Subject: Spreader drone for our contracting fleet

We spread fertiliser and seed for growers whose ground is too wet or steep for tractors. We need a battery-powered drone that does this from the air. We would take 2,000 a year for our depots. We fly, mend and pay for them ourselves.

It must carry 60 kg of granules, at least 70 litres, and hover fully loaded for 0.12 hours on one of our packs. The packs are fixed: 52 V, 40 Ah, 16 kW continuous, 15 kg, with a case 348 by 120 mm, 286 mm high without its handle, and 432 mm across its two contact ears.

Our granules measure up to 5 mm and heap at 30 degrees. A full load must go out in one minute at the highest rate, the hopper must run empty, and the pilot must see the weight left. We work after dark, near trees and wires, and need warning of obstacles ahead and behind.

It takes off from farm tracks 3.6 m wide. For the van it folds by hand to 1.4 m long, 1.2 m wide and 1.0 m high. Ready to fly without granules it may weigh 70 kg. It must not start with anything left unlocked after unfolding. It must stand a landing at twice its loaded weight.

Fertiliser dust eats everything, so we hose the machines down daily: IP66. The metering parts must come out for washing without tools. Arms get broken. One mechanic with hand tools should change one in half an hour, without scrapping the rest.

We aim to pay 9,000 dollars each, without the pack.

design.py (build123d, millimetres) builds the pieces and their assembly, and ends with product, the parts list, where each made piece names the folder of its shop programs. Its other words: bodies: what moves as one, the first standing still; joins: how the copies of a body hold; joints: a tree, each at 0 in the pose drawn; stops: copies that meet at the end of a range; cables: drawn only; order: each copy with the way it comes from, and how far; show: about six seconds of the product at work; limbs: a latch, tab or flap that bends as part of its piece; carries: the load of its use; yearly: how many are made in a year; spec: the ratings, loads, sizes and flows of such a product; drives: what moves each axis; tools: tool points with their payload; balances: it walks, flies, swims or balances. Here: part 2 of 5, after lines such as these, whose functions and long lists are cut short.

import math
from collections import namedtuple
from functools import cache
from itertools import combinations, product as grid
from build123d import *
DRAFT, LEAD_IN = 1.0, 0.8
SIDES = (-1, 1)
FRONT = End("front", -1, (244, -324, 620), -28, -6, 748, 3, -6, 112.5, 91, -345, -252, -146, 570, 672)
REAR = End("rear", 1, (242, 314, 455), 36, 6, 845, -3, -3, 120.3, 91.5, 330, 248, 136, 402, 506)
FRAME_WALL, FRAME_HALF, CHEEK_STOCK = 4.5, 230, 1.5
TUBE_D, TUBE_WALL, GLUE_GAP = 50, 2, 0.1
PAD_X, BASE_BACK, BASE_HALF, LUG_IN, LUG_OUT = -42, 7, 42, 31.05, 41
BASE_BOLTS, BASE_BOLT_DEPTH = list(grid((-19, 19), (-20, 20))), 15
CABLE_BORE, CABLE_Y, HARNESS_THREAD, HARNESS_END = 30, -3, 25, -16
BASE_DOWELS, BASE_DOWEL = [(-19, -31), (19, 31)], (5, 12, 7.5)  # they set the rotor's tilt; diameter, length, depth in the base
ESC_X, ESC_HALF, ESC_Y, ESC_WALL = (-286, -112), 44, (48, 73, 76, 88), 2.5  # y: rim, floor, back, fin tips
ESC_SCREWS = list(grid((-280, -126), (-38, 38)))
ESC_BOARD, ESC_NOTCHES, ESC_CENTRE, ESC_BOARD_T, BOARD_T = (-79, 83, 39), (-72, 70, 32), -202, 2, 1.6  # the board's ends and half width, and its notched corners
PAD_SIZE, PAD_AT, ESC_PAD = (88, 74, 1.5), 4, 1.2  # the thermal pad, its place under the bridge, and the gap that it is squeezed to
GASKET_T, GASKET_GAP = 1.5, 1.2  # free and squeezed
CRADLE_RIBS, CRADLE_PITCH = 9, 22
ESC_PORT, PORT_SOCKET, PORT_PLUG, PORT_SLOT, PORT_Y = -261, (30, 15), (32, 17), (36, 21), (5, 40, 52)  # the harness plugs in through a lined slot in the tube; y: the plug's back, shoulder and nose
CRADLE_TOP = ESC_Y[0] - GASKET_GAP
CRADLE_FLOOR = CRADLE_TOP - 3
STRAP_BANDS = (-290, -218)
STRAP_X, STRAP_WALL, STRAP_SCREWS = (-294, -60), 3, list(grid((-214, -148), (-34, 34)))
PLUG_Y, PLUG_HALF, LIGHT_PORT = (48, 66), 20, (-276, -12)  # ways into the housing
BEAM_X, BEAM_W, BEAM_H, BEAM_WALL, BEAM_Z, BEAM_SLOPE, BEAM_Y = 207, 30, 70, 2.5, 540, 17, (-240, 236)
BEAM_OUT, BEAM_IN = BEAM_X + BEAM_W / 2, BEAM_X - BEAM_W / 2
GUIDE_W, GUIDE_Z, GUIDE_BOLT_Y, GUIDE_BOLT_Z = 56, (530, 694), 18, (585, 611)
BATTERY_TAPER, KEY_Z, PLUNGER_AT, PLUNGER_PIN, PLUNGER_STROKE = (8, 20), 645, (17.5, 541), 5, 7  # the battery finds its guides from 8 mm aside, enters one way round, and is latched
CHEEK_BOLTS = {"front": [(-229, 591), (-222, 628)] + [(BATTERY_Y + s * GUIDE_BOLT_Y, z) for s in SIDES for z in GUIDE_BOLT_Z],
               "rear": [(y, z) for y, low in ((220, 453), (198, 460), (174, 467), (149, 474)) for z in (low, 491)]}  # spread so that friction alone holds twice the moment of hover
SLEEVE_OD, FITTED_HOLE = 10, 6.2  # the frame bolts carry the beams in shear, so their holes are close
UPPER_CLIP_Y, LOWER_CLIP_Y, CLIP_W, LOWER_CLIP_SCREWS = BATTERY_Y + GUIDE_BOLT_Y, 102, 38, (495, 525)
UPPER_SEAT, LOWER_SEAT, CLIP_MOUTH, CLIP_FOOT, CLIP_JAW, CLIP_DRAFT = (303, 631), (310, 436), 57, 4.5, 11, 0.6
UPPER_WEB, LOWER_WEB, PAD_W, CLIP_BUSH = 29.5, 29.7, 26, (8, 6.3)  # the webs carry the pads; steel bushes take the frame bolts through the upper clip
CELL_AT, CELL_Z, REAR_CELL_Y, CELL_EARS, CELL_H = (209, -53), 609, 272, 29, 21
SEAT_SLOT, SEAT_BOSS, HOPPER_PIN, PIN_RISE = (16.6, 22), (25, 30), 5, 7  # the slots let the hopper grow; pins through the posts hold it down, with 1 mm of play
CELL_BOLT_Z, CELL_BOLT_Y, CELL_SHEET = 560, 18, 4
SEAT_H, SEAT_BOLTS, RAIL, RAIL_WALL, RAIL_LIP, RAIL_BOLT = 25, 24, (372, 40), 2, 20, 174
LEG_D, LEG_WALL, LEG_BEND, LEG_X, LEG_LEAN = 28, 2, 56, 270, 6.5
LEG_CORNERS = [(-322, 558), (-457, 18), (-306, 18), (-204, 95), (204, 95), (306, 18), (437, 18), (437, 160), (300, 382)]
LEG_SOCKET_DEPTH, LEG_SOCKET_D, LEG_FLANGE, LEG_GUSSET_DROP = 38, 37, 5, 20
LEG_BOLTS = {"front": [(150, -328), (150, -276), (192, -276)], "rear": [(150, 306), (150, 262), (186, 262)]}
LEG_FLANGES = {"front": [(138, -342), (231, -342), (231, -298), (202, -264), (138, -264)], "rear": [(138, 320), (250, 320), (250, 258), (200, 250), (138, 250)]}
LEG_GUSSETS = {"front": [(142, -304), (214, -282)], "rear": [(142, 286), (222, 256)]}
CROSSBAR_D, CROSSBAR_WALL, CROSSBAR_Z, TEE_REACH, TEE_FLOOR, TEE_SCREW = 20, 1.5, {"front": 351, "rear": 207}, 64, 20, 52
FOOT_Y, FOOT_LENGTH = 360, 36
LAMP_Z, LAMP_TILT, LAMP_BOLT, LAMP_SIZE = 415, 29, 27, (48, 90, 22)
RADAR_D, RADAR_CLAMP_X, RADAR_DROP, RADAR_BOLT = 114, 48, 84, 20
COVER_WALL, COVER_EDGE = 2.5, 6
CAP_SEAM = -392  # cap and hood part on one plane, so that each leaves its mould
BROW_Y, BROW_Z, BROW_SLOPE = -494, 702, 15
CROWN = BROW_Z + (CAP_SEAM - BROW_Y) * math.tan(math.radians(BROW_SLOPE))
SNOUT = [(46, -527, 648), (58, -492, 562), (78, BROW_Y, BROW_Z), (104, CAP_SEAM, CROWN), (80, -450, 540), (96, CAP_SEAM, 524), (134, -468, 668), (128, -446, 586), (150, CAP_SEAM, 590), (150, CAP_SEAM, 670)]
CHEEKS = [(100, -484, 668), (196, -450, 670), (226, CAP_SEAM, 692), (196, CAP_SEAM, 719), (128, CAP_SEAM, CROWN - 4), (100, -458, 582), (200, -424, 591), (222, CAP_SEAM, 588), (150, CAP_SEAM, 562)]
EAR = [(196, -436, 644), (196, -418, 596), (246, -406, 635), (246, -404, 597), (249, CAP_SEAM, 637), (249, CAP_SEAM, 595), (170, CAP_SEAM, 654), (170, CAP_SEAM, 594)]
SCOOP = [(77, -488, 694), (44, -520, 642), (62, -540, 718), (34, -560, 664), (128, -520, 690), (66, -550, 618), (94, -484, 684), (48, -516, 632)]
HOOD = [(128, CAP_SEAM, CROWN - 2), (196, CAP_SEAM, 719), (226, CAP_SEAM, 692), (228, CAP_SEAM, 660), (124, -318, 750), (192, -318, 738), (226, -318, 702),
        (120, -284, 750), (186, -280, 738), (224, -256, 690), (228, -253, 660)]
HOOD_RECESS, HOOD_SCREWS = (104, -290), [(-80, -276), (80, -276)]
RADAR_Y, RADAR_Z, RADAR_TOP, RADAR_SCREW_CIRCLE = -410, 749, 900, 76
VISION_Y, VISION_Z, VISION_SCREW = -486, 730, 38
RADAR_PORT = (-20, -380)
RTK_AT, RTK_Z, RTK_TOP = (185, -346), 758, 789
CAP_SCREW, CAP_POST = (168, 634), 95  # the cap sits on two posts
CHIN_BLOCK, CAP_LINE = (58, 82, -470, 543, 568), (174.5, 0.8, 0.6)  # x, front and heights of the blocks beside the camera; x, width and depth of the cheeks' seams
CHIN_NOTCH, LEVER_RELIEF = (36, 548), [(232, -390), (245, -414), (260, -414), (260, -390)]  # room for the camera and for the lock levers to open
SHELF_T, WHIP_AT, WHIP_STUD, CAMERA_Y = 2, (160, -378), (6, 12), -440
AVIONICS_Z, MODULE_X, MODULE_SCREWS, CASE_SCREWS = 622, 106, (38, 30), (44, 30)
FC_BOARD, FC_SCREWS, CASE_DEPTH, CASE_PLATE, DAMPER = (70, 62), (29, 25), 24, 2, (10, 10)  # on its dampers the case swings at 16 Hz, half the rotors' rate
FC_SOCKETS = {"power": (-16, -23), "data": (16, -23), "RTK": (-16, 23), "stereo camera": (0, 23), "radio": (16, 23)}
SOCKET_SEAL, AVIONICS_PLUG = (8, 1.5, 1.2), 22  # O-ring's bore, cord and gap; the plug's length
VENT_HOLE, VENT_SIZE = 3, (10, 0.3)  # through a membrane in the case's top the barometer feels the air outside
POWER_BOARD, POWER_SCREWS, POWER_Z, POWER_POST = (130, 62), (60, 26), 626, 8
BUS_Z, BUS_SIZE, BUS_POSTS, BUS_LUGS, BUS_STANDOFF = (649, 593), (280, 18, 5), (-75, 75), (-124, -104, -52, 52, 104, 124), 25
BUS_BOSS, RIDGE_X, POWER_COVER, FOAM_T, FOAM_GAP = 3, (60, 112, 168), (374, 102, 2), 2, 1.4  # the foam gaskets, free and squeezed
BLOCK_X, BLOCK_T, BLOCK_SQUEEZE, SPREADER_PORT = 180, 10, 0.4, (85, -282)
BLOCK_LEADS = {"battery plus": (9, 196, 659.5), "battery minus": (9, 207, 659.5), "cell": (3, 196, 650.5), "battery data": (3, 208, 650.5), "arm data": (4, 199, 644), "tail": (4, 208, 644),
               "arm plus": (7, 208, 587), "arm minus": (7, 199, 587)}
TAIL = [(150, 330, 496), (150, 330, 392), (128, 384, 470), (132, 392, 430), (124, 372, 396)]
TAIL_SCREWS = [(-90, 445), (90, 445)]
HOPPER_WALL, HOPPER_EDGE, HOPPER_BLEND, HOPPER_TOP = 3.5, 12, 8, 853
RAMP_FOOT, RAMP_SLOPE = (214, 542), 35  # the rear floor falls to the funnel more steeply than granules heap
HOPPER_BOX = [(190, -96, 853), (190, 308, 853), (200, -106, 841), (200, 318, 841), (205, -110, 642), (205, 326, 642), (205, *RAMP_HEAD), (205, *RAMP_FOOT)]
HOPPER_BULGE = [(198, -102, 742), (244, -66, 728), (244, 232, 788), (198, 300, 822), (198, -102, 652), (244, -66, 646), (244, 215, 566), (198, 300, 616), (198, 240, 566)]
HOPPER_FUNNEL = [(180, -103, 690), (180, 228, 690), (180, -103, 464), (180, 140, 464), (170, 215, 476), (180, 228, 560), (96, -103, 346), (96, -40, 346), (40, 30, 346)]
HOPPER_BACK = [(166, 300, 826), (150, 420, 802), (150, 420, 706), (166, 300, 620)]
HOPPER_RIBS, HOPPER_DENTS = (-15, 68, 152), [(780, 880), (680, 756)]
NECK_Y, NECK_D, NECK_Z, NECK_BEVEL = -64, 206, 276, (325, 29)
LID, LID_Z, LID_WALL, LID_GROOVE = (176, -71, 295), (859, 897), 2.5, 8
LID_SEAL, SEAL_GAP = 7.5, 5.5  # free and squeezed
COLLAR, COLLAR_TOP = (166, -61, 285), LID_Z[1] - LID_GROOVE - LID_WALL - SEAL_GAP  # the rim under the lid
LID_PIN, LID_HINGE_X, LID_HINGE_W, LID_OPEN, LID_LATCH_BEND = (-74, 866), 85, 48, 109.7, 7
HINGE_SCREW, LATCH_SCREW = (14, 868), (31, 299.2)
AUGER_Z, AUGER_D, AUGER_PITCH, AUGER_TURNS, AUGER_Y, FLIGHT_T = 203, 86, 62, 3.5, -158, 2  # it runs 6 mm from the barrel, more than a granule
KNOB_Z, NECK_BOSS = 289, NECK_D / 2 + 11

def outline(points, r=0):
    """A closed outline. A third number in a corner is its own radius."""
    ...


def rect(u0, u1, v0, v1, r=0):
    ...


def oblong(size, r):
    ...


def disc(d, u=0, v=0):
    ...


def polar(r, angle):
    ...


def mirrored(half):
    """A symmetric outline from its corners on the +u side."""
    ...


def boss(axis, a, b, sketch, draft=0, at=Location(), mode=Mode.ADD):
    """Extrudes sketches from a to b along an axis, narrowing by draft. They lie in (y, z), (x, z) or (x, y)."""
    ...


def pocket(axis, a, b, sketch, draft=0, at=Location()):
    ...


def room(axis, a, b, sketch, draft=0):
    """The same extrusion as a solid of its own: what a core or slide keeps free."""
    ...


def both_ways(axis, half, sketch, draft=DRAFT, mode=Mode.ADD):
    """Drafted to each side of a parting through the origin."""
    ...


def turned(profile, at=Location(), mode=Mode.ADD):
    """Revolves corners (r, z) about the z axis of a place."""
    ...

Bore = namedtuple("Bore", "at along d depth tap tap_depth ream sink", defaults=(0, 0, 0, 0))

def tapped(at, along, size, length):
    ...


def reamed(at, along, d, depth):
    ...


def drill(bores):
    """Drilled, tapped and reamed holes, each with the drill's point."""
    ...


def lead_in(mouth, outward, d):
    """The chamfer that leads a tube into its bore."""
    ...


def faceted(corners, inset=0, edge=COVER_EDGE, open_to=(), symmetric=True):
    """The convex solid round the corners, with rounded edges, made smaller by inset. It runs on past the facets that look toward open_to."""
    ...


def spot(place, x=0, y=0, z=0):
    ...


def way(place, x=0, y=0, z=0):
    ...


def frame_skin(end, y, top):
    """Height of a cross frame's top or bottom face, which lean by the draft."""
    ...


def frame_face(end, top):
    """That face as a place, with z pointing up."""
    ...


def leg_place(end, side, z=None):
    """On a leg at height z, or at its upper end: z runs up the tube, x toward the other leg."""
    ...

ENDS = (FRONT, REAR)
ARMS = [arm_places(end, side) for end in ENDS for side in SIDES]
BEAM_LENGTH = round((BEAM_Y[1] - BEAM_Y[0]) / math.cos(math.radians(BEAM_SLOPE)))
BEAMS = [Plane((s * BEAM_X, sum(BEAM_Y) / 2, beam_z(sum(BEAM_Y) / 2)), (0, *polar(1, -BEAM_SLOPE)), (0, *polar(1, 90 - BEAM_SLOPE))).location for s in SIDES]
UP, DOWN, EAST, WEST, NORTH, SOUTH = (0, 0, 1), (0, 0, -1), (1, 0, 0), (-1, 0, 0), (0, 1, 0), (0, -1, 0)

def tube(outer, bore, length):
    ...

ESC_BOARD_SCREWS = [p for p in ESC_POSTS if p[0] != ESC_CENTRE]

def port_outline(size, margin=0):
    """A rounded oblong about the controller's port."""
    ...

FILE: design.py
@cache
def make_controller_cradle():
    floor, first = CRADLE_FLOOR, ESC_X[0] - 5
    with BuildPart() as cradle:
        boss("y", floor, 0.5, [rect(x - 1.4, x + 1.4, -ESC_HALF, ESC_HALF) for x in (first + k * CRADLE_PITCH for k in range(CRADLE_RIBS))], 0.6)
        boss("y", floor, 12, [rect(first, ESC_X[1] - 2, s * 27.2, s * 29.8) for s in SIDES], 0.6)
        pocket("x", first - 5, ESC_X[1], [outline([(0, s * 29), (0, s * 50), (floor - 8, s * 50), (floor - 8, s * (ESC_HALF - 0.2))]) for s in SIDES] + [disc(TUBE_D)])
        boss("y", floor, 0.5, [outline([(x - 4.7, math.copysign(28, z)), (x + 4.7, math.copysign(28, z)), *((x + u, z + math.copysign(4.7, z), 4.5) for u in (4.7, -4.7))]) for x, z in STRAP_SCREWS], 0.6)
        boss("y", floor, CRADLE_TOP, rect(first - 4, ESC_X[1] + 1, -ESC_HALF - 0.5, ESC_HALF + 0.5, 3), DRAFT)
        boss("y", CRADLE_TOP, ESC_Y[2], rect(first + 0.5, ESC_X[0] - 0.8, 1 - ESC_HALF, ESC_HALF - 1), DRAFT)  # shields the housing's inner end
        pocket("y", floor, CRADLE_TOP, [disc(4.5, x, z) for x, z in ESC_SCREWS])
        pocket("y", 14, CRADLE_TOP + 1, port_outline(PORT_SLOT, 3), 0.6)
        pocket("y", 0.5, 16, [disc(3.5, x, z) for x, z in STRAP_SCREWS], 0.6)
        pocket("y", CRADLE_TOP, 19, [disc(5.4, x, z) for x, z in STRAP_SCREWS], DRAFT)
    return cradle.part


GASKET_OUTLINE = rect(*ESC_X, -ESC_HALF, ESC_HALF, 6)
GASKET_HOLES = [(4.5, x, z) for x, z in ESC_SCREWS]
GASKET_WINDOW = port_outline(PORT_SOCKET, -0.3)


@cache
def make_controller_gasket():
    """It covers the cradle's whole floor, and grips the socket in an undersize window."""
    with BuildPart() as gasket:
        boss("z", 0, GASKET_T, GASKET_OUTLINE)
        pocket("z", 0, GASKET_T, [GASKET_WINDOW, *(disc(*hole) for hole in GASKET_HOLES)])
    return gasket.part


@cache
def make_controller_strap():
    with BuildPart() as strap:
        boss("x", *STRAP_X, disc(TUBE_D + 2 * STRAP_WALL))
        for x in STRAP_BANDS:
            turned([(TUBE_D / 2, -3), (TUBE_D / 2 + STRAP_WALL, -3), (TUBE_D / 2 + STRAP_WALL + 1.2, -2), (TUBE_D / 2 + STRAP_WALL + 1.2, 2), (TUBE_D / 2 + STRAP_WALL, 3), (TUBE_D / 2, 3)], Pos(x, 0, 0) * Rot(0, 90, 0))
        boss("y", 0, -STRAP_WALL, [rect(x - 7, x + 7, math.copysign(20, z), z + math.copysign(6, z), 4) for x, z in STRAP_SCREWS])
        split(bisect_by=Plane.XZ, keep=Keep.TOP)
        for x, inward in zip(STRAP_X, (1, -1)):
            split(bisect_by=Plane((x, 0, 0), z_dir=(inward, 0.02, 0)), keep=Keep.TOP)
        pocket("x", *STRAP_X, disc(TUBE_D))
        pocket("y", -30, -15, [rect(-286, -224, -11, 11, 4), rect(-212, -140, -11, 11, 4), rect(-116, -90, -7, 7, 6)], 3)
        pocket("y", 0, -STRAP_WALL, [disc(4.6, x, z) for x, z in STRAP_SCREWS])
    return strap.part


def bare_board(shape, holes, leads=(), thickness=BOARD_T):
    with BuildPart() as board:
        boss("z", 0, thickness, shape)
        pocket("z", 0, thickness, [disc(3.2, *p) for p in holes] + [disc(LEAD_HOLE, *p) for p in leads])
    return board.part


def controller_outline():
    (left, right, half), (notch_left, notch_right, notch) = ESC_BOARD, ESC_NOTCHES
    side = [(right, notch), (notch_right, notch), (notch_right, half), (notch_left, half), (notch_left, notch), (left, notch)]
    u, v = LIGHT_PORT[0] - ESC_CENTRE + 2.5, LIGHT_PORT[1]
    return outline(side + [(left, v + 2.5), (u, v + 2.5), (u, v - 2.5), (left, v - 2.5)] + [(x, -y) for x, y in side[::-1]], 2)  # with a notch for the status light's lead


ESC_BOARD_HOLES = [(x - ESC_CENTRE, z) for x, z in ESC_BOARD_SCREWS]
SUPPLY_LEADS, PHASE_LEADS, LEAD_HOLE = [(ESC_PORT - ESC_CENTRE + x, 0) for x in (9, -9)], [(x, -2) for x in (-23, 7, 37)], 5.6
ESC_FACE = ESC_Y[1] - ESC_PAD - ESC_BOARD_T


@cache
def make_controller_board():
    return bare_board(controller_outline(), ESC_BOARD_HOLES, SUPPLY_LEADS + PHASE_LEADS, ESC_BOARD_T)


# ---- Frame

def on_beam(y, z):
    """Where a point of the side view lies in the beam's own coordinates."""
    p = (BEAMS[1].inverse() * Pos(BEAM_X, y, z)).position
    return round(p.X, 2), round(p.Z, 2)


INNER_BOLTS, GUIDE_BOLTS, CLIP_BOLTS = (CHEEK_BOLTS["front"][k:k + 2] for k in (0, 2, 4))  # the first two have low heads toward the battery
CELL_BOLTS = [(CELL_AT[1] + s * CELL_BOLT_Y, CELL_BOLT_Z) for s in SIDES]
NUTTED_BOLTS = CELL_BOLTS + [(LOWER_CLIP_Y, z) for z in LOWER_CLIP_SCREWS]
BEAM_BOLTS = CHEEK_BOLTS["front"] + CHEEK_BOLTS["rear"] + NUTTED_BOLTS
BEAM_HOLES = [Bore((u, -BEAM_W / 2, v), NORTH, SLEEVE_OD + 0.1, BEAM_W + 1) for u, v in (on_beam(*p) for p in BEAM_BOLTS)]


@cache
def make_side_beam():
    with BuildPart() as beam:
        boss("x", -BEAM_LENGTH / 2, BEAM_LENGTH / 2, rect(-BEAM_W / 2, BEAM_W / 2, -BEAM_H / 2, BEAM_H / 2, 3))
        pocket("x", -BEAM_LENGTH / 2, BEAM_LENGTH / 2, rect(BEAM_WALL - BEAM_W / 2, BEAM_W / 2 - BEAM_WALL, BEAM_WALL - BEAM_H / 2, BEAM_H / 2 - BEAM_WALL, 0.5))
        drill(BEAM_HOLES)
    return beam.part


CRUSH_SLEEVE = (SLEEVE_OD, FITTED_HOLE, BEAM_W)


@cache
def make_crush_sleeve():
    return tube(*CRUSH_SLEEVE)


def corners(size, x=0, z=0):
    return [(x + sx * size[0], z + sz * size[1]) for sx in SIDES for sz in SIDES]


PAD_WALL, CHEEK_OUT = 8, FRAME_HALF - 2
MODULE_HOLES = [p for s in SIDES for p in corners(MODULE_SCREWS, s * MODULE_X, AVIONICS_Z)[::3]]
CASE_HOLES = corners(CASE_SCREWS, 0, AVIONICS_Z)
POWER_HOLES = corners(POWER_SCREWS, 0, POWER_Z)
BUS_HOLES = [(x, z) for z in BUS_Z for x in BUS_POSTS]
SHELF_SCREWS = [(s * RIDGE_X[1], -334) for s in SIDES]
COVER_RIDGES = [0, *(s * x for s in SIDES for x in RIDGE_X)]
COVER_SCREWS = [(x, z) for x in COVER_RIDGES for z in (FRONT.low + 6, FRONT.high - 6)]
HOOD_TIES = [(s * RIDGE_X[0], FRONT.high - 7) for s in SIDES]
HARNESS_PORTS, PORT_SIZE, PORT_RISE, PORT_PITCH = (-24, 24), (28, 12), 13, 8
SPREADER_SOCKET = frame_face(FRONT, False) * Pos(SPREADER_PORT[0], SPREADER_PORT[1] - FRONT.mouth, 0) * Rot(180, 0, 0)


def wall_stock(end):
    """y of the inner face of a cross frame's end wall."""
    return end.wall - end.way * FRAME_WALL


def frame_holes(end):
    under, inward, holes = frame_face(end, False), (0, -end.way, 0), []
    for a in (a for a in ARMS if a.end is end):
        along = tuple(way(a.hinge, -1))
        holes += [Bore(tuple(spot(a.hinge, PAD_X, y, z)), along, 8.5, PAD_WALL + 0.5) for y, z in BASE_BOLTS]
        holes += [Bore(tuple(spot(a.folding, PAD_X, y, z)), along, BASE_DOWEL[0] + 0.1, BASE_DOWEL[1] - BASE_DOWEL[2] + 0.5, sink=BASE_DOWEL[0] + 1.1) for y, z in BASE_DOWELS]
        holes += [tapped(tuple(spot(a.folding, PAD_X, CABLE_Y)), along, HARNESS_THREAD, PAD_WALL + 3)._replace(depth=PAD_WALL + 4)]
        holes += [Bore((a.side * CHEEK_OUT, y, z), (-a.side, 0, 0), FITTED_HOLE, 8) for y, z in CHEEK_BOLTS[end.name]]
        holes += [tapped(tuple(spot(under, a.side * x, y - end.mouth)), tuple(way(under, z=1)), 6, 13) for x, y in LEG_BOLTS[end.name]]
    if end is FRONT:
        holes += [tapped((x, end.wall, z), inward, 4, 7) for x, z in MODULE_HOLES + CASE_HOLES + [(s * CAP_SCREW[0], CAP_SCREW[1]) for s in SIDES]]
        holes += [tapped((x, wall_stock(end) + BUS_BOSS, z), SOUTH, 5, 9.5) for x, z in BUS_HOLES]
        holes += [tapped((x, end.mouth, z), SOUTH, 4, 10) for x, z in COVER_SCREWS] + [tapped((x, end.wall, z), inward, 4, 12) for x, z in HOOD_TIES]
        holes += [tapped((x, wall_stock(end) + POWER_POST, z), SOUTH, 3, 8) for x, z in POWER_HOLES]
        holes += [tapped((x, y, frame_skin(end, y, True)), DOWN, 4, 7) for x, y in HOOD_SCREWS]
        holes += [tapped(tuple(spot(under, x, y - end.mouth)), tuple(way(under, z=1)), 4, 7) for x, y in SHELF_SCREWS]
        holes += [tapped(tuple(SPREADER_SOCKET.position), tuple(way(under, z=1)), HARNESS_THREAD, PAD_WALL + 3.5)._replace(depth=PAD_WALL + 4.5)]
    else:
        over = frame_face(end, True)
        holes += [tapped(tuple(spot(over, s * CELL_EARS, REAR_CELL_Y - end.mouth)), tuple(way(over, z=-1)), 4, 7) for s in SIDES]
        holes += [tapped((x, end.wall, z), inward, 4, 7) for x, z in TAIL_SCREWS]
    return holes


def frame_body(end, inset):
    """A cross frame's outer form, or with inset the room in it: a trough that opens toward the payload bay."""
    with BuildPart() as body:
        half = BEAM_OUT - CHEEK_STOCK if inset else FRAME_HALF
        boss("y", end.mouth, end.wall - end.way * inset, rect(-half, half, end.low + inset, end.high - inset, 2 if inset else 6), DRAFT)
        for a in (a for a in ARMS if a.end is end):
            split(bisect_by=Plane(spot(a.hinge, PAD_X - PAD_WALL * bool(inset)), z_dir=way(a.hinge, -1)), keep=Keep.TOP)
    return body.part


def harness_ports(end):
    return [room("y", wall_stock(end) - end.way, end.wall, Pos(x, end.low + PORT_RISE) * oblong(PORT_SIZE, 5), 3) for x in HARNESS_PORTS]


def cross_frame(end, blank):
    outer, trough, inner = frame_body(end, 0), frame_body(end, FRAME_WALL), wall_stock(end)
    with BuildPart() as frame:
        add(outer)
        add(trough, mode=Mode.SUBTRACT)
        cheek = [(BEAM_OUT - CHEEK_STOCK, end.low, 0), (FRAME_HALF, end.low, 6), (FRAME_HALF, end.high, 6), (BEAM_OUT - CHEEK_STOCK, end.high, 0)]
        boss("y", end.mouth, end.cheek, [outline([(s * x, z, r) for x, z, r in cheek]) for s in SIDES], 0.6)
        pocket("x", -250, 250, outline([(end.mouth, end.high + 1), (end.cheek - end.way, end.high + 1), (end.cheek - end.way, end.high - 46)] if end is FRONT else
                                       [(end.mouth, end.low - 1), (end.cheek - end.way, end.low - 1), (end.cheek - end.way, end.low + 60)]))
        for x, y in dict(LEG_BOLTS[end.name]).items():  # ridges that lengthen the threads of the leg bolts
            add(room("y", end.wall, y - end.way * 8, [rect(s * x - 6, s * x + 6, end.low + 2, end.low + 9, 2) for s in SIDES], 0.5) & outer)
        sills = ((end.low + 2, 1), (end.high - 2, -1))
        if end is FRONT:
            ridges = [rect(x - 4.8, x + 4.8, z, z + s * 9.4) for x in COVER_RIDGES for z, s in sills]
            add([rib & outer for rib in room("y", inner, end.mouth, ridges, 0.5).solids()])
            boss("y", inner, SPREADER_PORT[1] + 18, rect(SPREADER_PORT[0] - 17, SPREADER_PORT[0] + 17, end.low + 2, end.low + PAD_WALL + 1), 0.5)
            boss("y", inner, inner + POWER_POST, [disc(8, x, z) for x, z in POWER_HOLES], 2)
            boss("y", inner, inner + BUS_BOSS, [disc(15, x, z) for x, z in BUS_HOLES], 2)
        else:
            boss("y", inner, end.mouth + 6, [rect(x - 2, x + 2, z, z + s * 11) for x in (-120, -45, 45, 120) for z, s in sills], 0.7)
        add(harness_ports(end), mode=Mode.SUBTRACT)
        if not blank:
            pocket("y", end.cheek - end.way, end.mouth, [rect(s * a, s * b, end.low - 5, end.high + 5) for s in SIDES for a, b in ((BEAM_OUT - 10, BEAM_OUT), (CHEEK_OUT, CHEEK_OUT + 10))])
            drill(frame_holes(end))
    return frame.part


@cache
def make_front_frame(blank=False):
    return cross_frame(FRONT, blank)


@cache
def make_rear_frame(blank=False):
    return cross_frame(REAR, blank)

def arm_clip(base, seat, screws, hole, web, low, high):
    """Two cheeks with a round seat, joined by a foot and two webs. x = 0 lies on its base, z = 0 on the folded tube."""
    reach, r = seat[0] - base, CLIP_MOUTH / 2
    tip = reach + CLIP_JAW
    with BuildPart() as clip:
        boss("x", 0, tip, rect(-CLIP_W / 2, CLIP_W / 2, low, high, 3), DRAFT)
        pocket("x", tip, CLIP_FOOT, rect(4 - CLIP_W / 2, CLIP_W / 2 - 4, low + 4, high - 4, 1.5), CLIP_DRAFT)
        boss("x", 3, tip, [rect(2.5 - CLIP_W / 2, CLIP_W / 2 - 2.5, s * web, s * (web + 3.8)) for s in SIDES], CLIP_DRAFT)
        pocket("y", -30, 30, [outline([(16, z + s), (16, z - 6 * s), (tip + 1, s * (web + 5)), (tip + 1, z + s)]) for s, z in zip(SIDES, (low, high))])
        pocket("y", -30, 30, [disc(CLIP_MOUTH, reach), outline([(reach, -r), (tip + 2, -r - 1), (tip + 2, r + 1), (reach, r)])])
        pocket("x", 0, CLIP_FOOT, [disc(hole, 0, z - seat[1]) for z in screws])
    return clip.part


@cache
def make_upper_arm_clip():
    return arm_clip(CHEEK_OUT, UPPER_SEAT, GUIDE_BOLT_Z, CLIP_BUSH[0] + 0.1, UPPER_WEB, -64, 46)


@cache
def make_lower_arm_clip():
    return arm_clip(BEAM_OUT, LOWER_SEAT, LOWER_CLIP_SCREWS, 6.4, LOWER_WEB, -42, 103)


@cache
def make_clip_pad():
    """It narrows a clip's mouth: the folding tube squeezes it by a quarter, and stays behind it."""
    with BuildPart() as pad:
        boss("y", -PAD_W / 2, PAD_W / 2, outline([(-6, 0), (-6, -3), (2, -4), (8, -6.8, 2), (CLIP_JAW, -3.5), (CLIP_JAW, 0)]))
    return pad.part


GUIDE_SECTION = mirrored([(GUIDE_W / 2, 0), (GUIDE_W / 2, -17), (GUIDE_W / 2 - 4, -17), (GUIDE_W / 2 - 4, -10), (11, -10), (8, -4)])
SOCKET_SCREW_Z, SOCKET_SCREW_Y = 668, 18
GUIDE_HOLES = [*(tapped((0, s * GUIDE_BOLT_Y, z - GUIDE_Z[0]), WEST, 6, 12) for s in SIDES for z in GUIDE_BOLT_Z), *(tapped((0, s * SOCKET_SCREW_Y, SOCKET_SCREW_Z - GUIDE_Z[0]), WEST, 4, 12) for s in SIDES),
               tapped((0, 0, KEY_Z - GUIDE_Z[0]), WEST, 5, 6), tapped((0, PLUNGER_AT[0], PLUNGER_AT[1] - GUIDE_Z[0]), WEST, 10, 13)]


@cache
def make_battery_guide():
    with BuildPart() as guide:
        boss("z", 0, GUIDE_Z[1] - GUIDE_Z[0], outline([(x, y) for y, x in GUIDE_SECTION]))
        drill(GUIDE_HOLES)
    return guide.part


CELL_BRACKET = (38, 37, CELL_Z - CELL_BOLT_Z + 9)  # half length, shelf, leg
CELL_BRACKET_HOLES = [tapped((CELL_AT[0] - BEAM_OUT, s * CELL_EARS, 0), DOWN, 4, CELL_SHEET + 2) for s in SIDES]


@cache
def make_cell_bracket():
    half, shelf, leg = CELL_BRACKET
    t = CELL_SHEET
    with BuildPart() as bracket:
        boss("y", -half, half, outline([(t, -leg), (t, 0, 2 * t), (t - shelf, 0), (t - shelf, -t), (0, -t, t), (0, -leg)]))
        pocket("x", -1, t + 1, [disc(6.6, s * CELL_BOLT_Y, CELL_BOLT_Z - CELL_Z) for s in SIDES])
        drill(CELL_BRACKET_HOLES)
    return bracket.part


BUS_THREADS = [tapped((x, 0, BUS_SIZE[2]), DOWN, 5, BUS_SIZE[2] + 2) for x in BUS_LUGS]


@cache
def make_busbar():
    with BuildPart() as bar:
        with BuildSketch():
            RectangleRounded(*BUS_SIZE[:2], 3)
            with Locations(*((x, 0) for x in BUS_POSTS)):
                Circle(2.75, mode=Mode.SUBTRACT)
        extrude(amount=BUS_SIZE[2])
        drill(BUS_THREADS)
    return bar.part


COVER_Z = (FRONT.low + FRONT.high) / 2
COVER_HOLES = [(4.5, x, z - COVER_Z) for x, z in COVER_SCREWS]


def flat_piece(shape, thickness, holes):
    """Cut from sheet; holes are (diameter, x, y)."""
    with BuildPart() as piece:
        boss("z", 0, thickness, shape)
        pocket("z", 0, thickness, [disc(*hole) for hole in holes])
    return piece.part


COVER_OUTLINE = oblong(POWER_COVER, 5)


@cache
def make_power_cover():
    """With its gasket and the two cable blocks it seals the busbars and the power board in."""
    return flat_piece(COVER_OUTLINE, POWER_COVER[2], COVER_HOLES)


@cache
def make_power_gasket():
    return flat_piece(COVER_OUTLINE, FOAM_T, COVER_HOLES)


def cable_block(side):
    """It plugs an end of the power bay, and grips each lead in an undersize hole."""
    hinge, wall = ARMS[side > 0].hinge, FRAME_WALL - BLOCK_SQUEEZE
    with BuildPart() as block:
        boss("y", FRONT.mouth, FRONT.mouth - BLOCK_T, rect(side * BLOCK_X, side * (BEAM_OUT - CHEEK_STOCK + BLOCK_SQUEEZE), FRONT.low + wall, FRONT.high - wall, 2), DRAFT)
        split(bisect_by=Plane(spot(hinge, PAD_X - PAD_WALL + BLOCK_SQUEEZE), z_dir=way(hinge, -1)), keep=Keep.TOP)
        pocket("y", FRONT.mouth, FRONT.mouth - BLOCK_T, [disc(d - 0.5, side * x, z) for d, x, z in BLOCK_LEADS.values()])
    return block.part


@cache
def make_left_cable_block():
    return cable_block(1)


@cache
def make_right_cable_block():
    return cable_block(-1)


GROMMET_OUTLINE, GROMMET_T, GROMMET_HOLES = oblong([s + 0.2 for s in PORT_SIZE], 5), 5, [(3.5, k * PORT_PITCH, 0) for k in (-1, 0, 1)]


@cache
def make_port_grommet():
    return flat_piece(GROMMET_OUTLINE, GROMMET_T, GROMMET_HOLES)


@cache
def make_power_board():
    return bare_board(oblong(POWER_BOARD, 2), corners(POWER_SCREWS))


# ---- Landing gear

LEG_PATH = [(y, (z - LEG_CORNERS[1][1]) / math.cos(math.radians(LEG_LEAN))) for y, z in LEG_CORNERS]
LOOPS = [Pos(s * LEG_X, 0, LEG_CORNERS[1][1]) * Rot(0, -s * LEG_LEAN, 0) for s in SIDES]
LEG_PIN_Z = -28


def leg_hole(end, z, d):
    """A hole across a leg, square to the loop's plane."""
    p = (LOOPS[1].inverse() * leg_place(end, 1, z) * Pos(0, 0, LEG_PIN_Z * (z is None))).position
    return Bore((LEG_D / 2, round(p.Y, 2), round(p.Z, 2)), WEST, d, LEG_D + 1)


LEG_HOLES = [leg_hole(end, None, 5.2) for end in ENDS]


@cache
def make_leg_loop():
    """Bent in temper T4, and aged afterwards."""
    with BuildPart() as loop:
        with BuildLine(Plane.YZ) as path:
            FilletPolyline(*LEG_PATH, radius=LEG_BEND)
        with BuildSketch(Plane(path.wire() @ 0, z_dir=path.wire() % 0)):
            Circle(LEG_D / 2)
            Circle(LEG_D / 2 - LEG_WALL, mode=Mode.SUBTRACT)
        sweep()
        drill(LEG_HOLES)
    return loop.part


def socket_place(end, side):
    """At a leg's upper end, with x square to the loop's plane."""
    place = leg_place(end, side)
    return Plane(place.position, way(LOOPS[side > 0], 1), way(place, z=1)).location


def socket_face(end, side):
    """The cross frame's underside, as a leg socket sees it."""
    return socket_place(end, side).inverse() * frame_face(end, False)


def leg_socket_holes(end, side):
    face = socket_face(end, side)
    return [Bore((LEG_SOCKET_D / 2 + 1, 0, LEG_PIN_Z), WEST, 5.2, LEG_SOCKET_D + 3),
            *(Bore(tuple(spot(face, side * x, y - end.mouth)), tuple(way(face, z=-1)), 6.4, LEG_FLANGE + 0.5) for x, y in LEG_BOLTS[end.name])]


LEG_SOCKET_TOP, LEG_SOCKET_BORE = 64, LEG_D + 0.2


def leg_socket_vent():
    return room("z", 40, -3.5, disc(LEG_D - 3), DRAFT)


def leg_socket(end, side, blank):
    face, high = socket_face(end, side), LEG_SOCKET_TOP
    top = Plane(face)
    plan = [spot(face, side * x, y - end.mouth, -LEG_FLANGE / 2) for x, y in LEG_FLANGES[end.name]]
    with BuildPart() as socket:
        boss("z", high, -high, outline([(p.X, p.Y) for p in plan], 10), 0.7)
        split(bisect_by=top.offset(-LEG_FLANGE), keep=Keep.TOP)
        turned([(0, high), *((LEG_SOCKET_D / 2 + (z - LEG_PIN_Z) * math.tan(math.radians(DRAFT)), z) for z in (high, -LEG_SOCKET_DEPTH)), (0, -LEG_SOCKET_DEPTH)])
        for tip in (spot(face, side * x, y - end.mouth, 1 - LEG_FLANGE) for x, y in LEG_GUSSETS[end.name]):
            at, reach = Rot(0, 0, math.degrees(math.atan2(tip.Y, tip.X))), math.hypot(tip.X, tip.Y)
            rib = boss("z", high, -high, rect(15.5, reach, -3.2, 3.2), 0.7, at, Mode.PRIVATE)
            add(rib.solid().split(Plane(spot(at, 17, 0, -LEG_GUSSET_DROP), z_dir=way(at, -LEG_GUSSET_DROP - tip.Z, 0, reach - 17))))
        split(bisect_by=top, keep=Keep.BOTTOM)
        pocket("z", -LEG_SOCKET_DEPTH, -3, disc(LEG_SOCKET_BORE - 0.6), DRAFT)
        add(leg_socket_vent(), mode=Mode.SUBTRACT)
        if not blank:
            pocket("z", -LEG_SOCKET_DEPTH, 0, disc(LEG_SOCKET_BORE))
            lead_in((0, 0, -LEG_SOCKET_DEPTH), DOWN, LEG_SOCKET_BORE)
            drill(leg_socket_holes(end, side))
    return socket.part


@cache
def make_front_left_leg_socket(blank=False):
    return leg_socket(FRONT, 1, blank)


@cache
def make_front_right_leg_socket(blank=False):
    return leg_socket(FRONT, -1, blank)


@cache
def make_rear_left_leg_socket(blank=False):
    return leg_socket(REAR, 1, blank)


@cache
def make_rear_right_leg_socket(blank=False):
    return leg_socket(REAR, -1, blank)


TEE_LEAN, TEE_HALF, TEE_BORE = 6, 30, CROSSBAR_D + 0.25
TEE_LEG, TEE_BAR = Rot(0, TEE_LEAN, 0), Rot(0, -TEE_LEAN, 0)  # from the crossbar's axes to the leg's, and back


def tee_place(end, side):
    """x along the crossbar, z square to it in the plane of both legs."""
    leg = leg_place(end, side, CROSSBAR_Z[end.name])
    up = way(leg, z=1)
    return Plane(leg.position, (-side, 0, 0), (0, up.Y, up.Z)).location


def tee_bore():
    return turned([(0, -TEE_HALF), (LEG_D / 2 + 0.4, -TEE_HALF), (LEG_D / 2 + 0.1, 0), (LEG_D / 2 + 0.4, TEE_HALF), (0, TEE_HALF)], mode=Mode.PRIVATE)


def tee_core():
    """It leaves square to the leg; the slanted seat for the crossbar is milled from it."""
    mouth, floor = spot(TEE_BAR, TEE_REACH + 1), spot(TEE_BAR, TEE_FLOOR)
    return loft([Plane.YZ.offset(p.X) * disc(d, 0, z) for p, d, z in ((mouth, 19, mouth.Z), (floor - Vector(2, 0, 0), 14, floor.Z + 2.6))], mode=Mode.PRIVATE)


@cache
def make_crossbar_tee(blank=False):
    with BuildPart() as tee:
        turned([(0, -TEE_HALF), (LEG_D / 2 + 3, -TEE_HALF), (LEG_D / 2 + 3, TEE_HALF), (0, TEE_HALF)])
        boss("x", 0, TEE_REACH, disc(CROSSBAR_D + 6.4), at=TEE_BAR)
        both_ways("y", 1.6, outline([(13, -TEE_HALF + 2), (19, -TEE_HALF + 2), (41, -7), (39, 15), (19, TEE_HALF - 2), (13, TEE_HALF - 2)]))
        add([tee_bore(), tee_core()], mode=Mode.SUBTRACT)
        pocket("y", -20, 20, disc(4.3, TEE_SCREW), at=TEE_BAR)
        if not blank:
            pocket("x", TEE_REACH, TEE_FLOOR, disc(TEE_BORE), at=TEE_BAR)
            lead_in(spot(TEE_BAR, TEE_REACH), way(TEE_BAR, 1), TEE_BORE)
    return tee.part


def crossbar_half(end):
    return round(abs(tee_place(end, 1).position.X) - TEE_FLOOR - 0.2, 1)


def crossbar_holes(end):
    x = round(abs(tee_place(end, 1).position.X) - TEE_SCREW, 2)
    return [Bore((s * u, -CROSSBAR_D / 2, 0), NORTH, 4.3, CROSSBAR_D + 1) for s in SIDES for u in ((x, 26) if end is FRONT else (x,))]


def crossbar(end):
    with BuildPart() as bar:
        boss("x", -crossbar_half(end), crossbar_half(end), disc(CROSSBAR_D))
        pocket("x", -crossbar_half(end), crossbar_half(end), disc(CROSSBAR_D - 2 * CROSSBAR_WALL))
        drill(crossbar_holes(end))
    return bar.part


@cache
def make_front_crossbar():
    return crossbar(FRONT)


@cache
def make_rear_crossbar():
    return crossbar(REAR)


@cache
def make_foot():
    """A slit rubber sleeve."""
    r = LEG_D / 2
    with BuildPart() as foot:
        turned([(r, 0), (r + 3, 0), (r + 4, 3), (r + 4, FOOT_LENGTH - 3), (r + 3, FOOT_LENGTH), (r, FOOT_LENGTH)])
        pocket("z", 0, FOOT_LENGTH, outline([(0, 0), (-10, r + 5), (10, r + 5)]))
    return foot.part


CLAMP_SLIT, CLAMP_EAR, CLAMP_TIP, CLAMP_BRIDGE = 2, 4.5, 6, 1.5


def clamp_holes(bolt):
    return [Bore((-CLAMP_EAR, -bolt, 0), EAST, 5.3, 2 * CLAMP_EAR + 1)]


def tube_clamp(sizes, blank):
    """A slit ring. One bolt draws it shut and clamps a lug to the outside of an ear. It is extruded closed, and the bridge is milled off."""
    d, bolt, _, length = sizes
    with BuildPart() as clamp:
        boss("z", -length / 2, length / 2, [disc(d + 7), rect(-CLAMP_EAR, CLAMP_EAR, -bolt - CLAMP_TIP - (CLAMP_BRIDGE + 0.5) * blank, 0)])
        pocket("z", -length / 2, length / 2, [disc(d), rect(-CLAMP_SLIT / 2, CLAMP_SLIT / 2, -bolt - CLAMP_TIP - 0.5, 0)])
        if not blank:
            drill(clamp_holes(bolt))
    return clamp.part


LAMP_CLAMP, RADAR_CLAMP = (LEG_D, LAMP_BOLT, 8, 40), (CROSSBAR_D, RADAR_BOLT, 6, 24)  # tube, bolt, lug, length


@cache
def make_lamp_clamp(blank=False):
    return tube_clamp(LAMP_CLAMP, blank)


@cache
def make_radar_clamp(blank=False):
    return tube_clamp(RADAR_CLAMP, blank)


# ---- Nose and tail

CAP_SEAT = FRONT.wall - CAP_POST
CAP_SCREWS = [(s * CAP_SCREW[0], CAP_SCREW[1]) for s in SIDES]


@cache
def cap_body(inset):
    """The cap's outer form, or with inset the room in it."""
    scoop = faceted(SCOOP, -inset, 2, symmetric=False)
    with BuildPart() as body:
        for points in (SNOUT, CHEEKS, EAR):
            add(faceted(points, inset, open_to=[NORTH]).split(Plane.XZ.offset(-CAP_SEAM - inset)))
        add([scoop, scoop.mirror(Plane.YZ)], mode=Mode.SUBTRACT)
        inner, outer, front, low, high = CHIN_BLOCK
        boss("y", CAP_SEAM - 10, front + inset, [rect(s * (inner + inset - 2), s * (outer - inset + 2), low + inset - 2, high + 2, 4 - inset) for s in SIDES], 2)
        pocket("y", CAP_SEAT - 40, CAP_SEAT - COVER_WALL + inset, [disc(11 + 2 * inset, x, z) for x, z in CAP_SCREWS], 1.5)
    return body.part


def cap_notches():
    """For the camera and the two lock levers."""
    return [room("y", CAP_SEAM + 1, -500, rect(-CHIN_NOTCH[0], CHIN_NOTCH[0], 480, CHIN_NOTCH[1], 4), DRAFT), *(room("z", 591, 641, outline([(s * x, y) for x, y in LEVER_RELIEF])) for s in SIDES)]


@cache
def make_nose_cap():
    with BuildPart() as cap:
        add(cap_body(0))
        add(cap_body(COVER_WALL), mode=Mode.SUBTRACT)
        pocket("y", CAP_SEAT, CAP_SEAT - COVER_WALL, [disc(4.5, x, z) for x, z in CAP_SCREWS])
        add(cap_notches(), mode=Mode.SUBTRACT)
        x, width, depth = CAP_LINE
        skin = faceted(CHEEKS, -1, open_to=[NORTH]) - faceted(CHEEKS, depth, open_to=[NORTH])
        add([skin & room("x", s * x, s * (x + width), rect(-500, CAP_SEAM - 30, 580, 690)) for s in SIDES], mode=Mode.SUBTRACT)
    return cap.part


RADAR_SCREWS = [(x, RADAR_Y + y) for x, y in (polar(RADAR_SCREW_CIRCLE / 2, a) for a in (90, 210, 330))]
RTK_POSTS = [(s * RTK_AT[0], RTK_AT[1]) for s in SIDES]
STEREO = Pos(0, VISION_Y - 0.6, VISION_Z) * Rot(-2, 0, 0)
HOOD_HOLES = [Bore(tuple(spot(STEREO, x)), tuple(way(STEREO, y=1)), d, 4) for x, d in ((-VISION_SCREW, 3.4), (0, 8), (VISION_SCREW, 3.4))]
HOOD_HOLES += [Bore((x, FRONT.wall - COVER_WALL - 0.5, z), NORTH, 4.5, 4) for x, z in HOOD_TIES]
HOOD_TAB = FRONT.high + 2.5


def cap_room():
    """What the hood leaves free for the cap."""
    return room("x", -260, 260, outline([(BROW_Y, 660), (CAP_SEAM + 1.6, 660), (CAP_SEAM + 0.4, CROWN + 0.5), (BROW_Y, BROW_Z + 0.4)]))


@cache
def hood_body(inset):
    """The hood's outer form, or with inset the room under it. The radar's pedestal reaches forward over the cap."""
    with BuildPart() as pedestal:
        boss("z", 690, RADAR_Z - inset, outline(mirrored([(86 - inset, VISION_Y - 2 + inset, 5), (96 - inset, -462, 12), (62 - inset, -344 - inset, 44 - inset)])), 2)
    with BuildPart() as body:
        add(faceted(HOOD, inset, open_to=[SOUTH, DOWN]))
        split(bisect_by=Plane.XZ.offset(-CAP_SEAM + inset), keep=Keep.BOTTOM)
        add(pedestal.part)
        for x, y in RTK_POSTS:
            turned([(0, 690), (30 - inset, 690), (26 - inset, RTK_Z - inset, 3 - 0.8 * inset), (0, RTK_Z - inset)], Pos(x, y, 0))
        pocket("z", 760, 640, rect(-HOOD_RECESS[0] - inset, HOOD_RECESS[0] + inset, HOOD_RECESS[1] - inset, -200, 12 + inset), 2)
    return body.part


@cache
def make_nose_hood(blank=False):
    ties = [room("z", 760, z - 5.5, rect(x - 8, x + 8, FRONT.wall - COVER_WALL - 0.85, FRONT.wall + 0.8), 0.5) for x, z in HOOD_TIES]  # they hold the hood down under the radar
    ties = [tie & (hood_body(COVER_WALL / 2) + room("z", 650, 700, rect(-100, 100, -360, -330))) for tie in ties]
    with BuildPart() as hood:
        add(hood_body(0))
        add(hood_body(COVER_WALL), mode=Mode.SUBTRACT)
        add(cap_room(), mode=Mode.SUBTRACT)
        boss("z", HOOD_TAB - 8, HOOD_TAB, [rect(x - 12, x + 12, HOOD_RECESS[1] + 1.5, y + 8, 2) for x, y in HOOD_SCREWS], 2)
        split(bisect_by=Plane(frame_face(FRONT, True)), keep=Keep.TOP)
        add(ties)
        pocket("z", HOOD_TAB, HOOD_TAB - 8, [disc(4.5, x, y) for x, y in HOOD_SCREWS])
        pocket("z", RADAR_Z, RADAR_Z - COVER_WALL, [disc(4.5, x, y) for x, y in RADAR_SCREWS] + [disc(12, *RADAR_PORT)])
        pocket("z", RTK_Z, RTK_Z - COVER_WALL, [disc(d, x, y + v) for x, y in RTK_POSTS for d, v in ((4.5, 0), (7, 11))])
        if not blank:
            drill(HOOD_HOLES)
    return hood.part


SHELF_PLAN = mirrored([(128, -324, 4), (128, -350, 4), (176, -358, 4), (176, CAP_SEAM + 4, 4), (40, CAP_SEAM + 4, 4), (34, -462, 6)])
CAMERA_SCREWS = [(s * 18, CAMERA_Y) for s in SIDES]
SHELF_PORTS, SHELF_PORT_D = [(0, -410), *((s * 97, -366) for s in SIDES)], 16  # for the camera's and the lamps' leads
SHELF_HOLES = [*((x, y, 4.5) for x, y in SHELF_SCREWS), *((s * WHIP_AT[0], WHIP_AT[1], 6.4) for s in SIDES), *((x, y, 3.4) for x, y in CAMERA_SCREWS), *((x, y, SHELF_PORT_D) for x, y in SHELF_PORTS)]
SHELF = frame_face(FRONT, False) * Pos(0, -FRONT.mouth, -SHELF_T)


@cache
def make_nose_shelf():
    with BuildPart() as shelf:
        boss("z", 0, SHELF_T, outline(SHELF_PLAN))
        pocket("z", 0, SHELF_T, [disc(d, x, y) for x, y, d in SHELF_HOLES])
    return shelf.part


CASE_BOARD_Z = 8
CASE_BOARD_HOLES = [tapped((x, y, CASE_BOARD_Z), UP, 3, 8) for x, y in corners(FC_SCREWS)]


def case_room():
    return room("z", 0, CASE_DEPTH - 2, rect(-FC_BOARD[0] / 2 - 1.5, FC_BOARD[0] / 2 + 1.5, -FC_BOARD[1] / 2 - 1.5, FC_BOARD[1] / 2 + 1.5, 3), 2)


CASE_OUTLINE = oblong((2 * CASE_SCREWS[0] + 12, FC_BOARD[1] + 10), 5)
CASE_FOOT_HOLES = [(4.5, x, y) for x, y in corners(CASE_SCREWS)]


@cache
def make_avionics_case(blank=False):
    u, v = FC_BOARD[0] / 2 + 3.5, FC_BOARD[1] / 2 + 3.5
    with BuildPart() as case:
        boss("z", 0, CASE_DEPTH, rect(-u, u, -v, v, 5), 2)
        boss("z", 0, 3, CASE_OUTLINE, 2)
        add(case_room(), mode=Mode.SUBTRACT)
        boss("z", CASE_DEPTH - 2, CASE_BOARD_Z, [disc(7.5, x, y) for x, y in corners(FC_SCREWS)], 2)
        pocket("z", CASE_DEPTH, CASE_DEPTH - 2, [disc(VENT_HOLE), *(disc(SOCKET_SEAL[0] + 0.4, x, y) for x, y in FC_SOCKETS.values())])
        pocket("z", 3, 0, [disc(4.8, x, y) for x, y in corners(CASE_SCREWS)], 3)
        if not blank:
            drill(CASE_BOARD_HOLES)
    return case.part


@cache
def make_case_plate():
    return flat_piece(CASE_OUTLINE, CASE_PLATE, CASE_FOOT_HOLES)


@cache
def make_case_gasket():
    return flat_piece(CASE_OUTLINE, FOAM_T, CASE_FOOT_HOLES)


@cache
def make_flight_board():
    return bare_board(oblong(FC_BOARD, 2), corners(FC_SCREWS))


@cache
def tail_body(inset):
    with BuildPart() as body:
        add(faceted(TAIL, inset, open_to=[SOUTH]).split(Plane.XZ.offset(inset - REAR.wall), Keep.BOTTOM))
        pocket("y", 400, REAR.wall + (COVER_WALL - inset) * 1.2, [disc(12.4 + 2 * inset, x, z) for x, z in TAIL_SCREWS], DRAFT)
    return body.part


@cache
def make_tail_cover():
    with BuildPart() as cover:
        add(tail_body(0))
        add(tail_body(COVER_WALL), mode=Mode.SUBTRACT)
        pocket("y", REAR.wall, REAR.wall + 3, [disc(4.5, x, z) for x, z in TAIL_SCREWS])
    return cover.part


# ---- Hopper and lid

SEAT_Z = CELL_Z + CELL_H + SEAT_H
REAR_CELL = frame_face(REAR, True) * Pos(0, REAR_CELL_Y - REAR.mouth, 0)
CELLS = [Pos(s * CELL_AT[0], CELL_AT[1], CELL_Z) * Rot(0, 0, 90) for s in SIDES] + [REAR_CELL]
SEATS = [cell * Pos(0, 0, CELL_H) for cell in CELLS[:2]]
RAIL_AT, RAIL_SLOPE = REAR_CELL * Pos(0, 0, CELL_H), RAMP_SLOPE + DRAFT  # the rail stands square on the rear cell, which leans with the frame's draft
RAIL_TOP = Pos(0, 0, (Vector(0, *RAMP_FOOT) - RAIL_AT.position).dot(way(Rot(RAMP_SLOPE, 0, 0), z=1)) / math.cos(math.radians(RAIL_SLOPE))) * Rot(RAIL_SLOPE, 0, 0)
RAIL_EDGE, RAIL_FLANGE = RAIL[1] / 2 / math.cos(math.radians(RAIL_SLOPE)), 4
SEAT_SCREWS = [spot(seat, s * SEAT_BOLTS, 0, SEAT_H) for seat in SEATS for s in SIDES]
RAIL_SCREWS = [RAIL_TOP * Pos(s * RAIL_BOLT, RAIL_EDGE + RAIL_LIP / 2, 0) for s in SIDES]
HINGE_SCREWS = [(x * LID_HINGE_X + s * HINGE_SCREW[0], HINGE_SCREW[1]) for x in SIDES for s in SIDES]
LATCH_SCREWS = [(s * LATCH_SCREW[0], LATCH_SCREW[1]) for s in SIDES]
RIVET_NUTS = {5: [(p, UP) for p in SEAT_SCREWS] + [(spot(RAIL_AT * p), way(RAIL_AT * p, z=1)) for p in RAIL_SCREWS],
              4: [((x, COLLAR[1], z), NORTH) for x, z in HINGE_SCREWS] + [((x, y, HOPPER_TOP), DOWN) for x, y in LATCH_SCREWS]}
HOPPER_HOLES = [*(Bore(tuple(p), along, size + 2, 6, sink=size + 4) for size, nuts in RIVET_NUTS.items() for p, along in nuts), *(Bore((s * NECK_D / 2, NECK_Y, KNOB_Z), (-s, 0, 0), 5.5, 6) for s in SIDES)]
FILL_OPENING = (COLLAR[0] - 27, COLLAR[1] + 27, COLLAR[2] - 27)
NECK_OPENING = NECK_D - 26


def block(x0, x1, y0, y1, z0, z1):
    return list(grid((x0, x1), (y0, y1), (z0, z1)))


def creases(solid, hollow):
    """A solid's sharp inside edges, or its sharp outside ones."""
    sides = {}
    for face in solid.faces():
        for edge in face.edges():
            sides.setdefault(edge, []).append(face)
    normals = {edge: [f.normal_at(edge @ 0.5) for f in faces] for edge, faces in sides.items() if len(faces) == 2 and edge.length > 1e-3}
    return [edge for edge, (a, b) in normals.items() if a.get_angle(b) > 5 and (a.cross(b).dot(edge % 0.5) < 0) == hollow]


def blend(part, radius, hollow=True):
    fillet(creases(part.solid(), hollow), radius)


@cache
def hopper_body(inset):
    """The closed hopper's outer form, or with inset the room in it. Every edge is blended, so that the powder lines it evenly."""
    r, tight = NECK_D / 2 - inset, 7.2 if inset else 6  # the wall thickens in tight corners
    with BuildPart() as neck:
        turned([(0, NECK_Z + inset), (r, NECK_Z + inset, 8 - inset), (r, 520), (0, 520)], Pos(0, NECK_Y, 0))
        split(bisect_by=Plane((0, NECK_Y - NECK_D / 2, NECK_BEVEL[0]), z_dir=(0, *polar(1, -NECK_BEVEL[1]))).offset(inset), keep=Keep.TOP)
        fillet([e for e in creases(neck.solid(), False) if e.center().Z < 515], HOPPER_EDGE - inset)
    with BuildPart() as body:
        add([faceted(points, inset, HOPPER_EDGE) for points in (HOPPER_BOX, HOPPER_BULGE)])
        blend(body, HOPPER_BLEND + inset)
        for shape in (faceted(HOPPER_BACK, inset, HOPPER_EDGE), faceted(HOPPER_FUNNEL, inset, HOPPER_EDGE), neck.part):
            add(shape)
            blend(body, HOPPER_BLEND + inset)
        add(faceted(block(0, COLLAR[0], *COLLAR[1:], 820, COLLAR_TOP), inset, tight))
        blend(body, 4 + inset)
        add([faceted([(190, y + s * 26, z) for s in SIDES for z in (720, 846)] + [(209, y + s * 8, z) for s in SIDES for z in (720, 820)], inset, 9) for y in HOPPER_RIBS])
        blend(body, 6 + inset)
        for low, high in HOPPER_DENTS:
            add(faceted([(60, -92, low + 6), (60, -92, high - 6), (126, -130, low - 10), (126, -130, high + 10)], -inset, 6), mode=Mode.SUBTRACT)
        blend(body, (HOPPER_BLEND if inset else 6) - inset, False)
        add([faceted(block(s * 188, s * 300, -150, CELL_AT[1] + 40, 540, SEAT_Z), -inset, 4, symmetric=False) for s in SIDES], mode=Mode.SUBTRACT)
        blend(body, HOPPER_BLEND - inset, False)
    return body.part


@cache
def make_hopper():
    with BuildPart() as hopper:
        add(hopper_body(0))
        add(hopper_body(HOPPER_WALL), mode=Mode.SUBTRACT)
        pocket("z", COLLAR_TOP + 1, COLLAR_TOP - 6, rect(-FILL_OPENING[0], *FILL_OPENING, 16))
        pocket("z", NECK_Z - 1, NECK_Z + 6, disc(NECK_OPENING, 0, NECK_Y))
        drill(HOPPER_HOLES)
    return hopper.part


SEAT_FLANGE = 4
SEAT_HOLES = [Bore((0, SEAT_BOSS[1] / 2, PIN_RISE), SOUTH, HOPPER_PIN + 0.1, SEAT_BOSS[1] + 1)]

@cache
def make_hopper_seat(blank=False):
    """It stands on a load cell's plate; its flared slot finds the post from 9 mm aside."""
    floor = SEAT_H - SEAT_FLANGE
    with BuildPart() as seat:
        boss("z", SEAT_H, floor, rect(-SEAT_BOLTS - 9, SEAT_BOLTS + 9, -18, 18, 4), DRAFT)
        boss("z", floor, 0, oblong([s + 0.3 for s in SEAT_BOSS], 8), 0.7)
        pocket("z", 0, SEAT_H, oblong([s + 0.4 for s in SEAT_SLOT], 7), 0.7)
        chamfer(seat.faces().sort_by(Axis.Z)[0].inner_wires()[0].edges(), 2)
        pocket("z", SEAT_H, floor, [disc(5.5, s * SEAT_BOLTS) for s in SIDES])
        if not blank:
            drill(SEAT_HOLES)
    return seat.part


RAIL_HOLES = [Bore((0, RAIL[1] / 2, PIN_RISE), SOUTH, HOPPER_PIN + 0.1, RAIL[1] + 1), *(Bore(tuple(p.position), tuple(way(p, z=-1)), 5.5, RAIL_FLANGE + 1) for p in RAIL_SCREWS)]
RAIL_SLOT = oblong(SEAT_SLOT, 7)


def rail_section():
    """A box with a slanted top, which runs on as a lip for the bolts."""
    def on_top(along, depth):
        return tuple(spot(RAIL_TOP, 0, along, -depth))[1:]

    half, wall, lip = RAIL[1] / 2, RAIL_WALL, RAIL_EDGE + RAIL_LIP
    under = on_top(RAIL_EDGE - RAIL_FLANGE * math.tan(math.radians(RAIL_SLOPE)), RAIL_FLANGE)
    box = outline([(-half, 0), (half, 0), on_top(RAIL_EDGE, 0), on_top(-RAIL_EDGE, 0)])
    return outline([(-half, 0), (half, 0), under, on_top(lip, RAIL_FLANGE), on_top(lip, 0), on_top(-RAIL_EDGE, 0)], 1) - Face(box.outer_wire().offset_2d(-wall))


@cache
def make_hopper_rail():
    """It sits on the rear cell's plate, and spreads that load to the hopper's walls."""
    with BuildPart() as rail:
        boss("x", -RAIL[0] / 2, RAIL[0] / 2, rail_section().face())
        pocket("z", 0, RAIL_WALL, RAIL_SLOT)
        drill(RAIL_HOLES)
    return rail.part


LID_CHEEKS = [x * LID_HINGE_X + s * (LID_HINGE_W / 2 + 3.4) for x in SIDES for s in SIDES]
LID_PIN_D = 6
LID_HOLES = [Bore((x * (LID_HINGE_X + LID_HINGE_W / 2 + 6), *LID_PIN), (-x, 0, 0), LID_PIN_D + 0.15, LID_HINGE_W + 12.5) for x in SIDES]


def lid_body(inset):
    half, front, back = LID
    low, high = LID_Z
    with BuildPart() as body:
        boss("z", low, high - inset, rect(inset - half, half - inset, front + inset, back - inset, 18 - inset), 4)
        fillet(body.edges().group_by(Axis.Z)[-1], 4 - inset)
        margin = 22 - 1.4 * inset
        pocket("z", high, high - LID_GROOVE - inset, rect(margin - half, half - margin, front + margin, back - margin, 16), 25)
        margin = 58 + 1.1 * inset
        boss("z", high - LID_GROOVE - 1 - inset, high + 3 - inset, rect(margin - half, half - margin, front + margin - 10, back - margin + 10, 18), 30)
    return body.part


def lid_windows():
    return [room("z", LID_Z[0], LID_PIN[1] + 15, rect(x - LID_HINGE_W / 2 - 1, x + LID_HINGE_W / 2 + 1, LID[1] - 3, LID[1] + 8), DRAFT) for x in (-LID_HINGE_X, LID_HINGE_X)]


@cache
def make_lid(blank=False):
    outer, inside = lid_body(0), lid_body(LID_WALL)
    with BuildPart() as lid:
        add(outer)
        boss("z", LID_Z[0], LID_Z[1] - 6, [rect(x - 2.3, x + 2.3, LID_PIN[0] - 6.5, LID[1] + 4) for x in LID_CHEEKS], DRAFT)
        boss("z", *LID_Z, rect(-22, 22, LID[2] - 9, LID[2] + 0.3), DRAFT)  # a square edge for the latch
        add(inside, mode=Mode.SUBTRACT)
        add(lid_windows(), mode=Mode.SUBTRACT)
        if not blank:
            drill(LID_HOLES)
    return lid.part


SEAL_OUTLINES = [(FILL_OPENING[0] + w, FILL_OPENING[1] - w, FILL_OPENING[2] + w, 16 + w) for w in (10.5, 0.5)]


@cache
def make_lid_seal():
    """Soft closed-cell EPDM sponge, ASTM D1056 grade 2A0, 7 kPa at a quarter's squeeze: 45 N on the lid's edge shut it."""
    with BuildPart() as seal:
        for (half, front, back, r), mode in zip(SEAL_OUTLINES, (Mode.ADD, Mode.SUBTRACT)):
            boss("z", 0, LID_SEAL, rect(-half, half, front, back, r), mode=mode)
    return seal.part


LID_HINGE_HOLES = [reamed((-LID_HINGE_W / 2, *LID_PIN), EAST, LID_PIN_D, LID_HINGE_W + 3)]


@cache
def make_lid_hinge(blank=False):
    y, z = LID_PIN
    with BuildPart() as hinge:
        boss("y", COLLAR[1], COLLAR[1] - 3, rect(-LID_HINGE_W / 2, LID_HINGE_W / 2, z - 6.5, z + 9, 2), DRAFT)
        boss("y", COLLAR[1] - 3, y - 5.4, [rect(x - 2.3, x + 2.3, z - 5.2, z + 5.2) for x in (k * (LID_HINGE_W / 2 - 2.4) / 3 for k in (-3, -1, 1, 3))], DRAFT)
        pocket("y", COLLAR[1], COLLAR[1] - 3, [disc(4.4, s * HINGE_SCREW[0], HINGE_SCREW[1]) for s in SIDES])
        if not blank:
            drill(LID_HINGE_HOLES)
    return hinge.part


LATCH_HALF, LATCH_EAR, LATCH_PARTING, LATCH_ROOT = 24, LATCH_SCREW[0] + 6, LID[2] + 2.6, (LID[2] + 1.5, HOPPER_TOP + 4)
LATCH_HOLES = [Bore((x, y, HOPPER_TOP + 3), DOWN, 4.5, 4) for x, y in LATCH_SCREWS]


@cache
def make_lid_latch(blank=False):
    """A springy tongue that hooks over the lid's rear edge."""
    y, top, root = LID[2] + 0.8, LID_Z[1], HOPPER_TOP + 2
    with BuildPart() as latch:
        boss("x", -LATCH_HALF, LATCH_HALF, outline([(y, root), (y + 2.2, root), (y + 2.1, top), (y + 3.8, top + 6), (LATCH_PARTING, top + 7), (y - 4.2, top + 1.2), (y - 4.2, top + 0.05), (y, top)]))
        boss("z", root, top + 7, outline(mirrored([(LATCH_HALF - 0.2, LATCH_PARTING - 8), (LATCH_HALF - 0.1, LATCH_PARTING), (LATCH_HALF - 0.2, LATCH_PARTING + 8)])), mode=Mode.INTERSECT)
        for s in SIDES:
            boss("y", LATCH_PARTING, LATCH_SCREW[1] + s * 5, rect(-LATCH_EAR, LATCH_EAR, HOPPER_TOP, HOPPER_TOP + 3), 0.6)
        if not blank:
            drill(LATCH_HOLES)
    return latch.part


# ---- Spreader

ON_AUGER = Pos(0, 0, AUGER_Z) * Rot(-90, 0, 0)  # z along the auger
SHELL_EAR, SHELL_EAR_D, KNOB_THREAD, KNOB_STUD, NECK_PLAY = 12, 12, 5, 18, 0.8
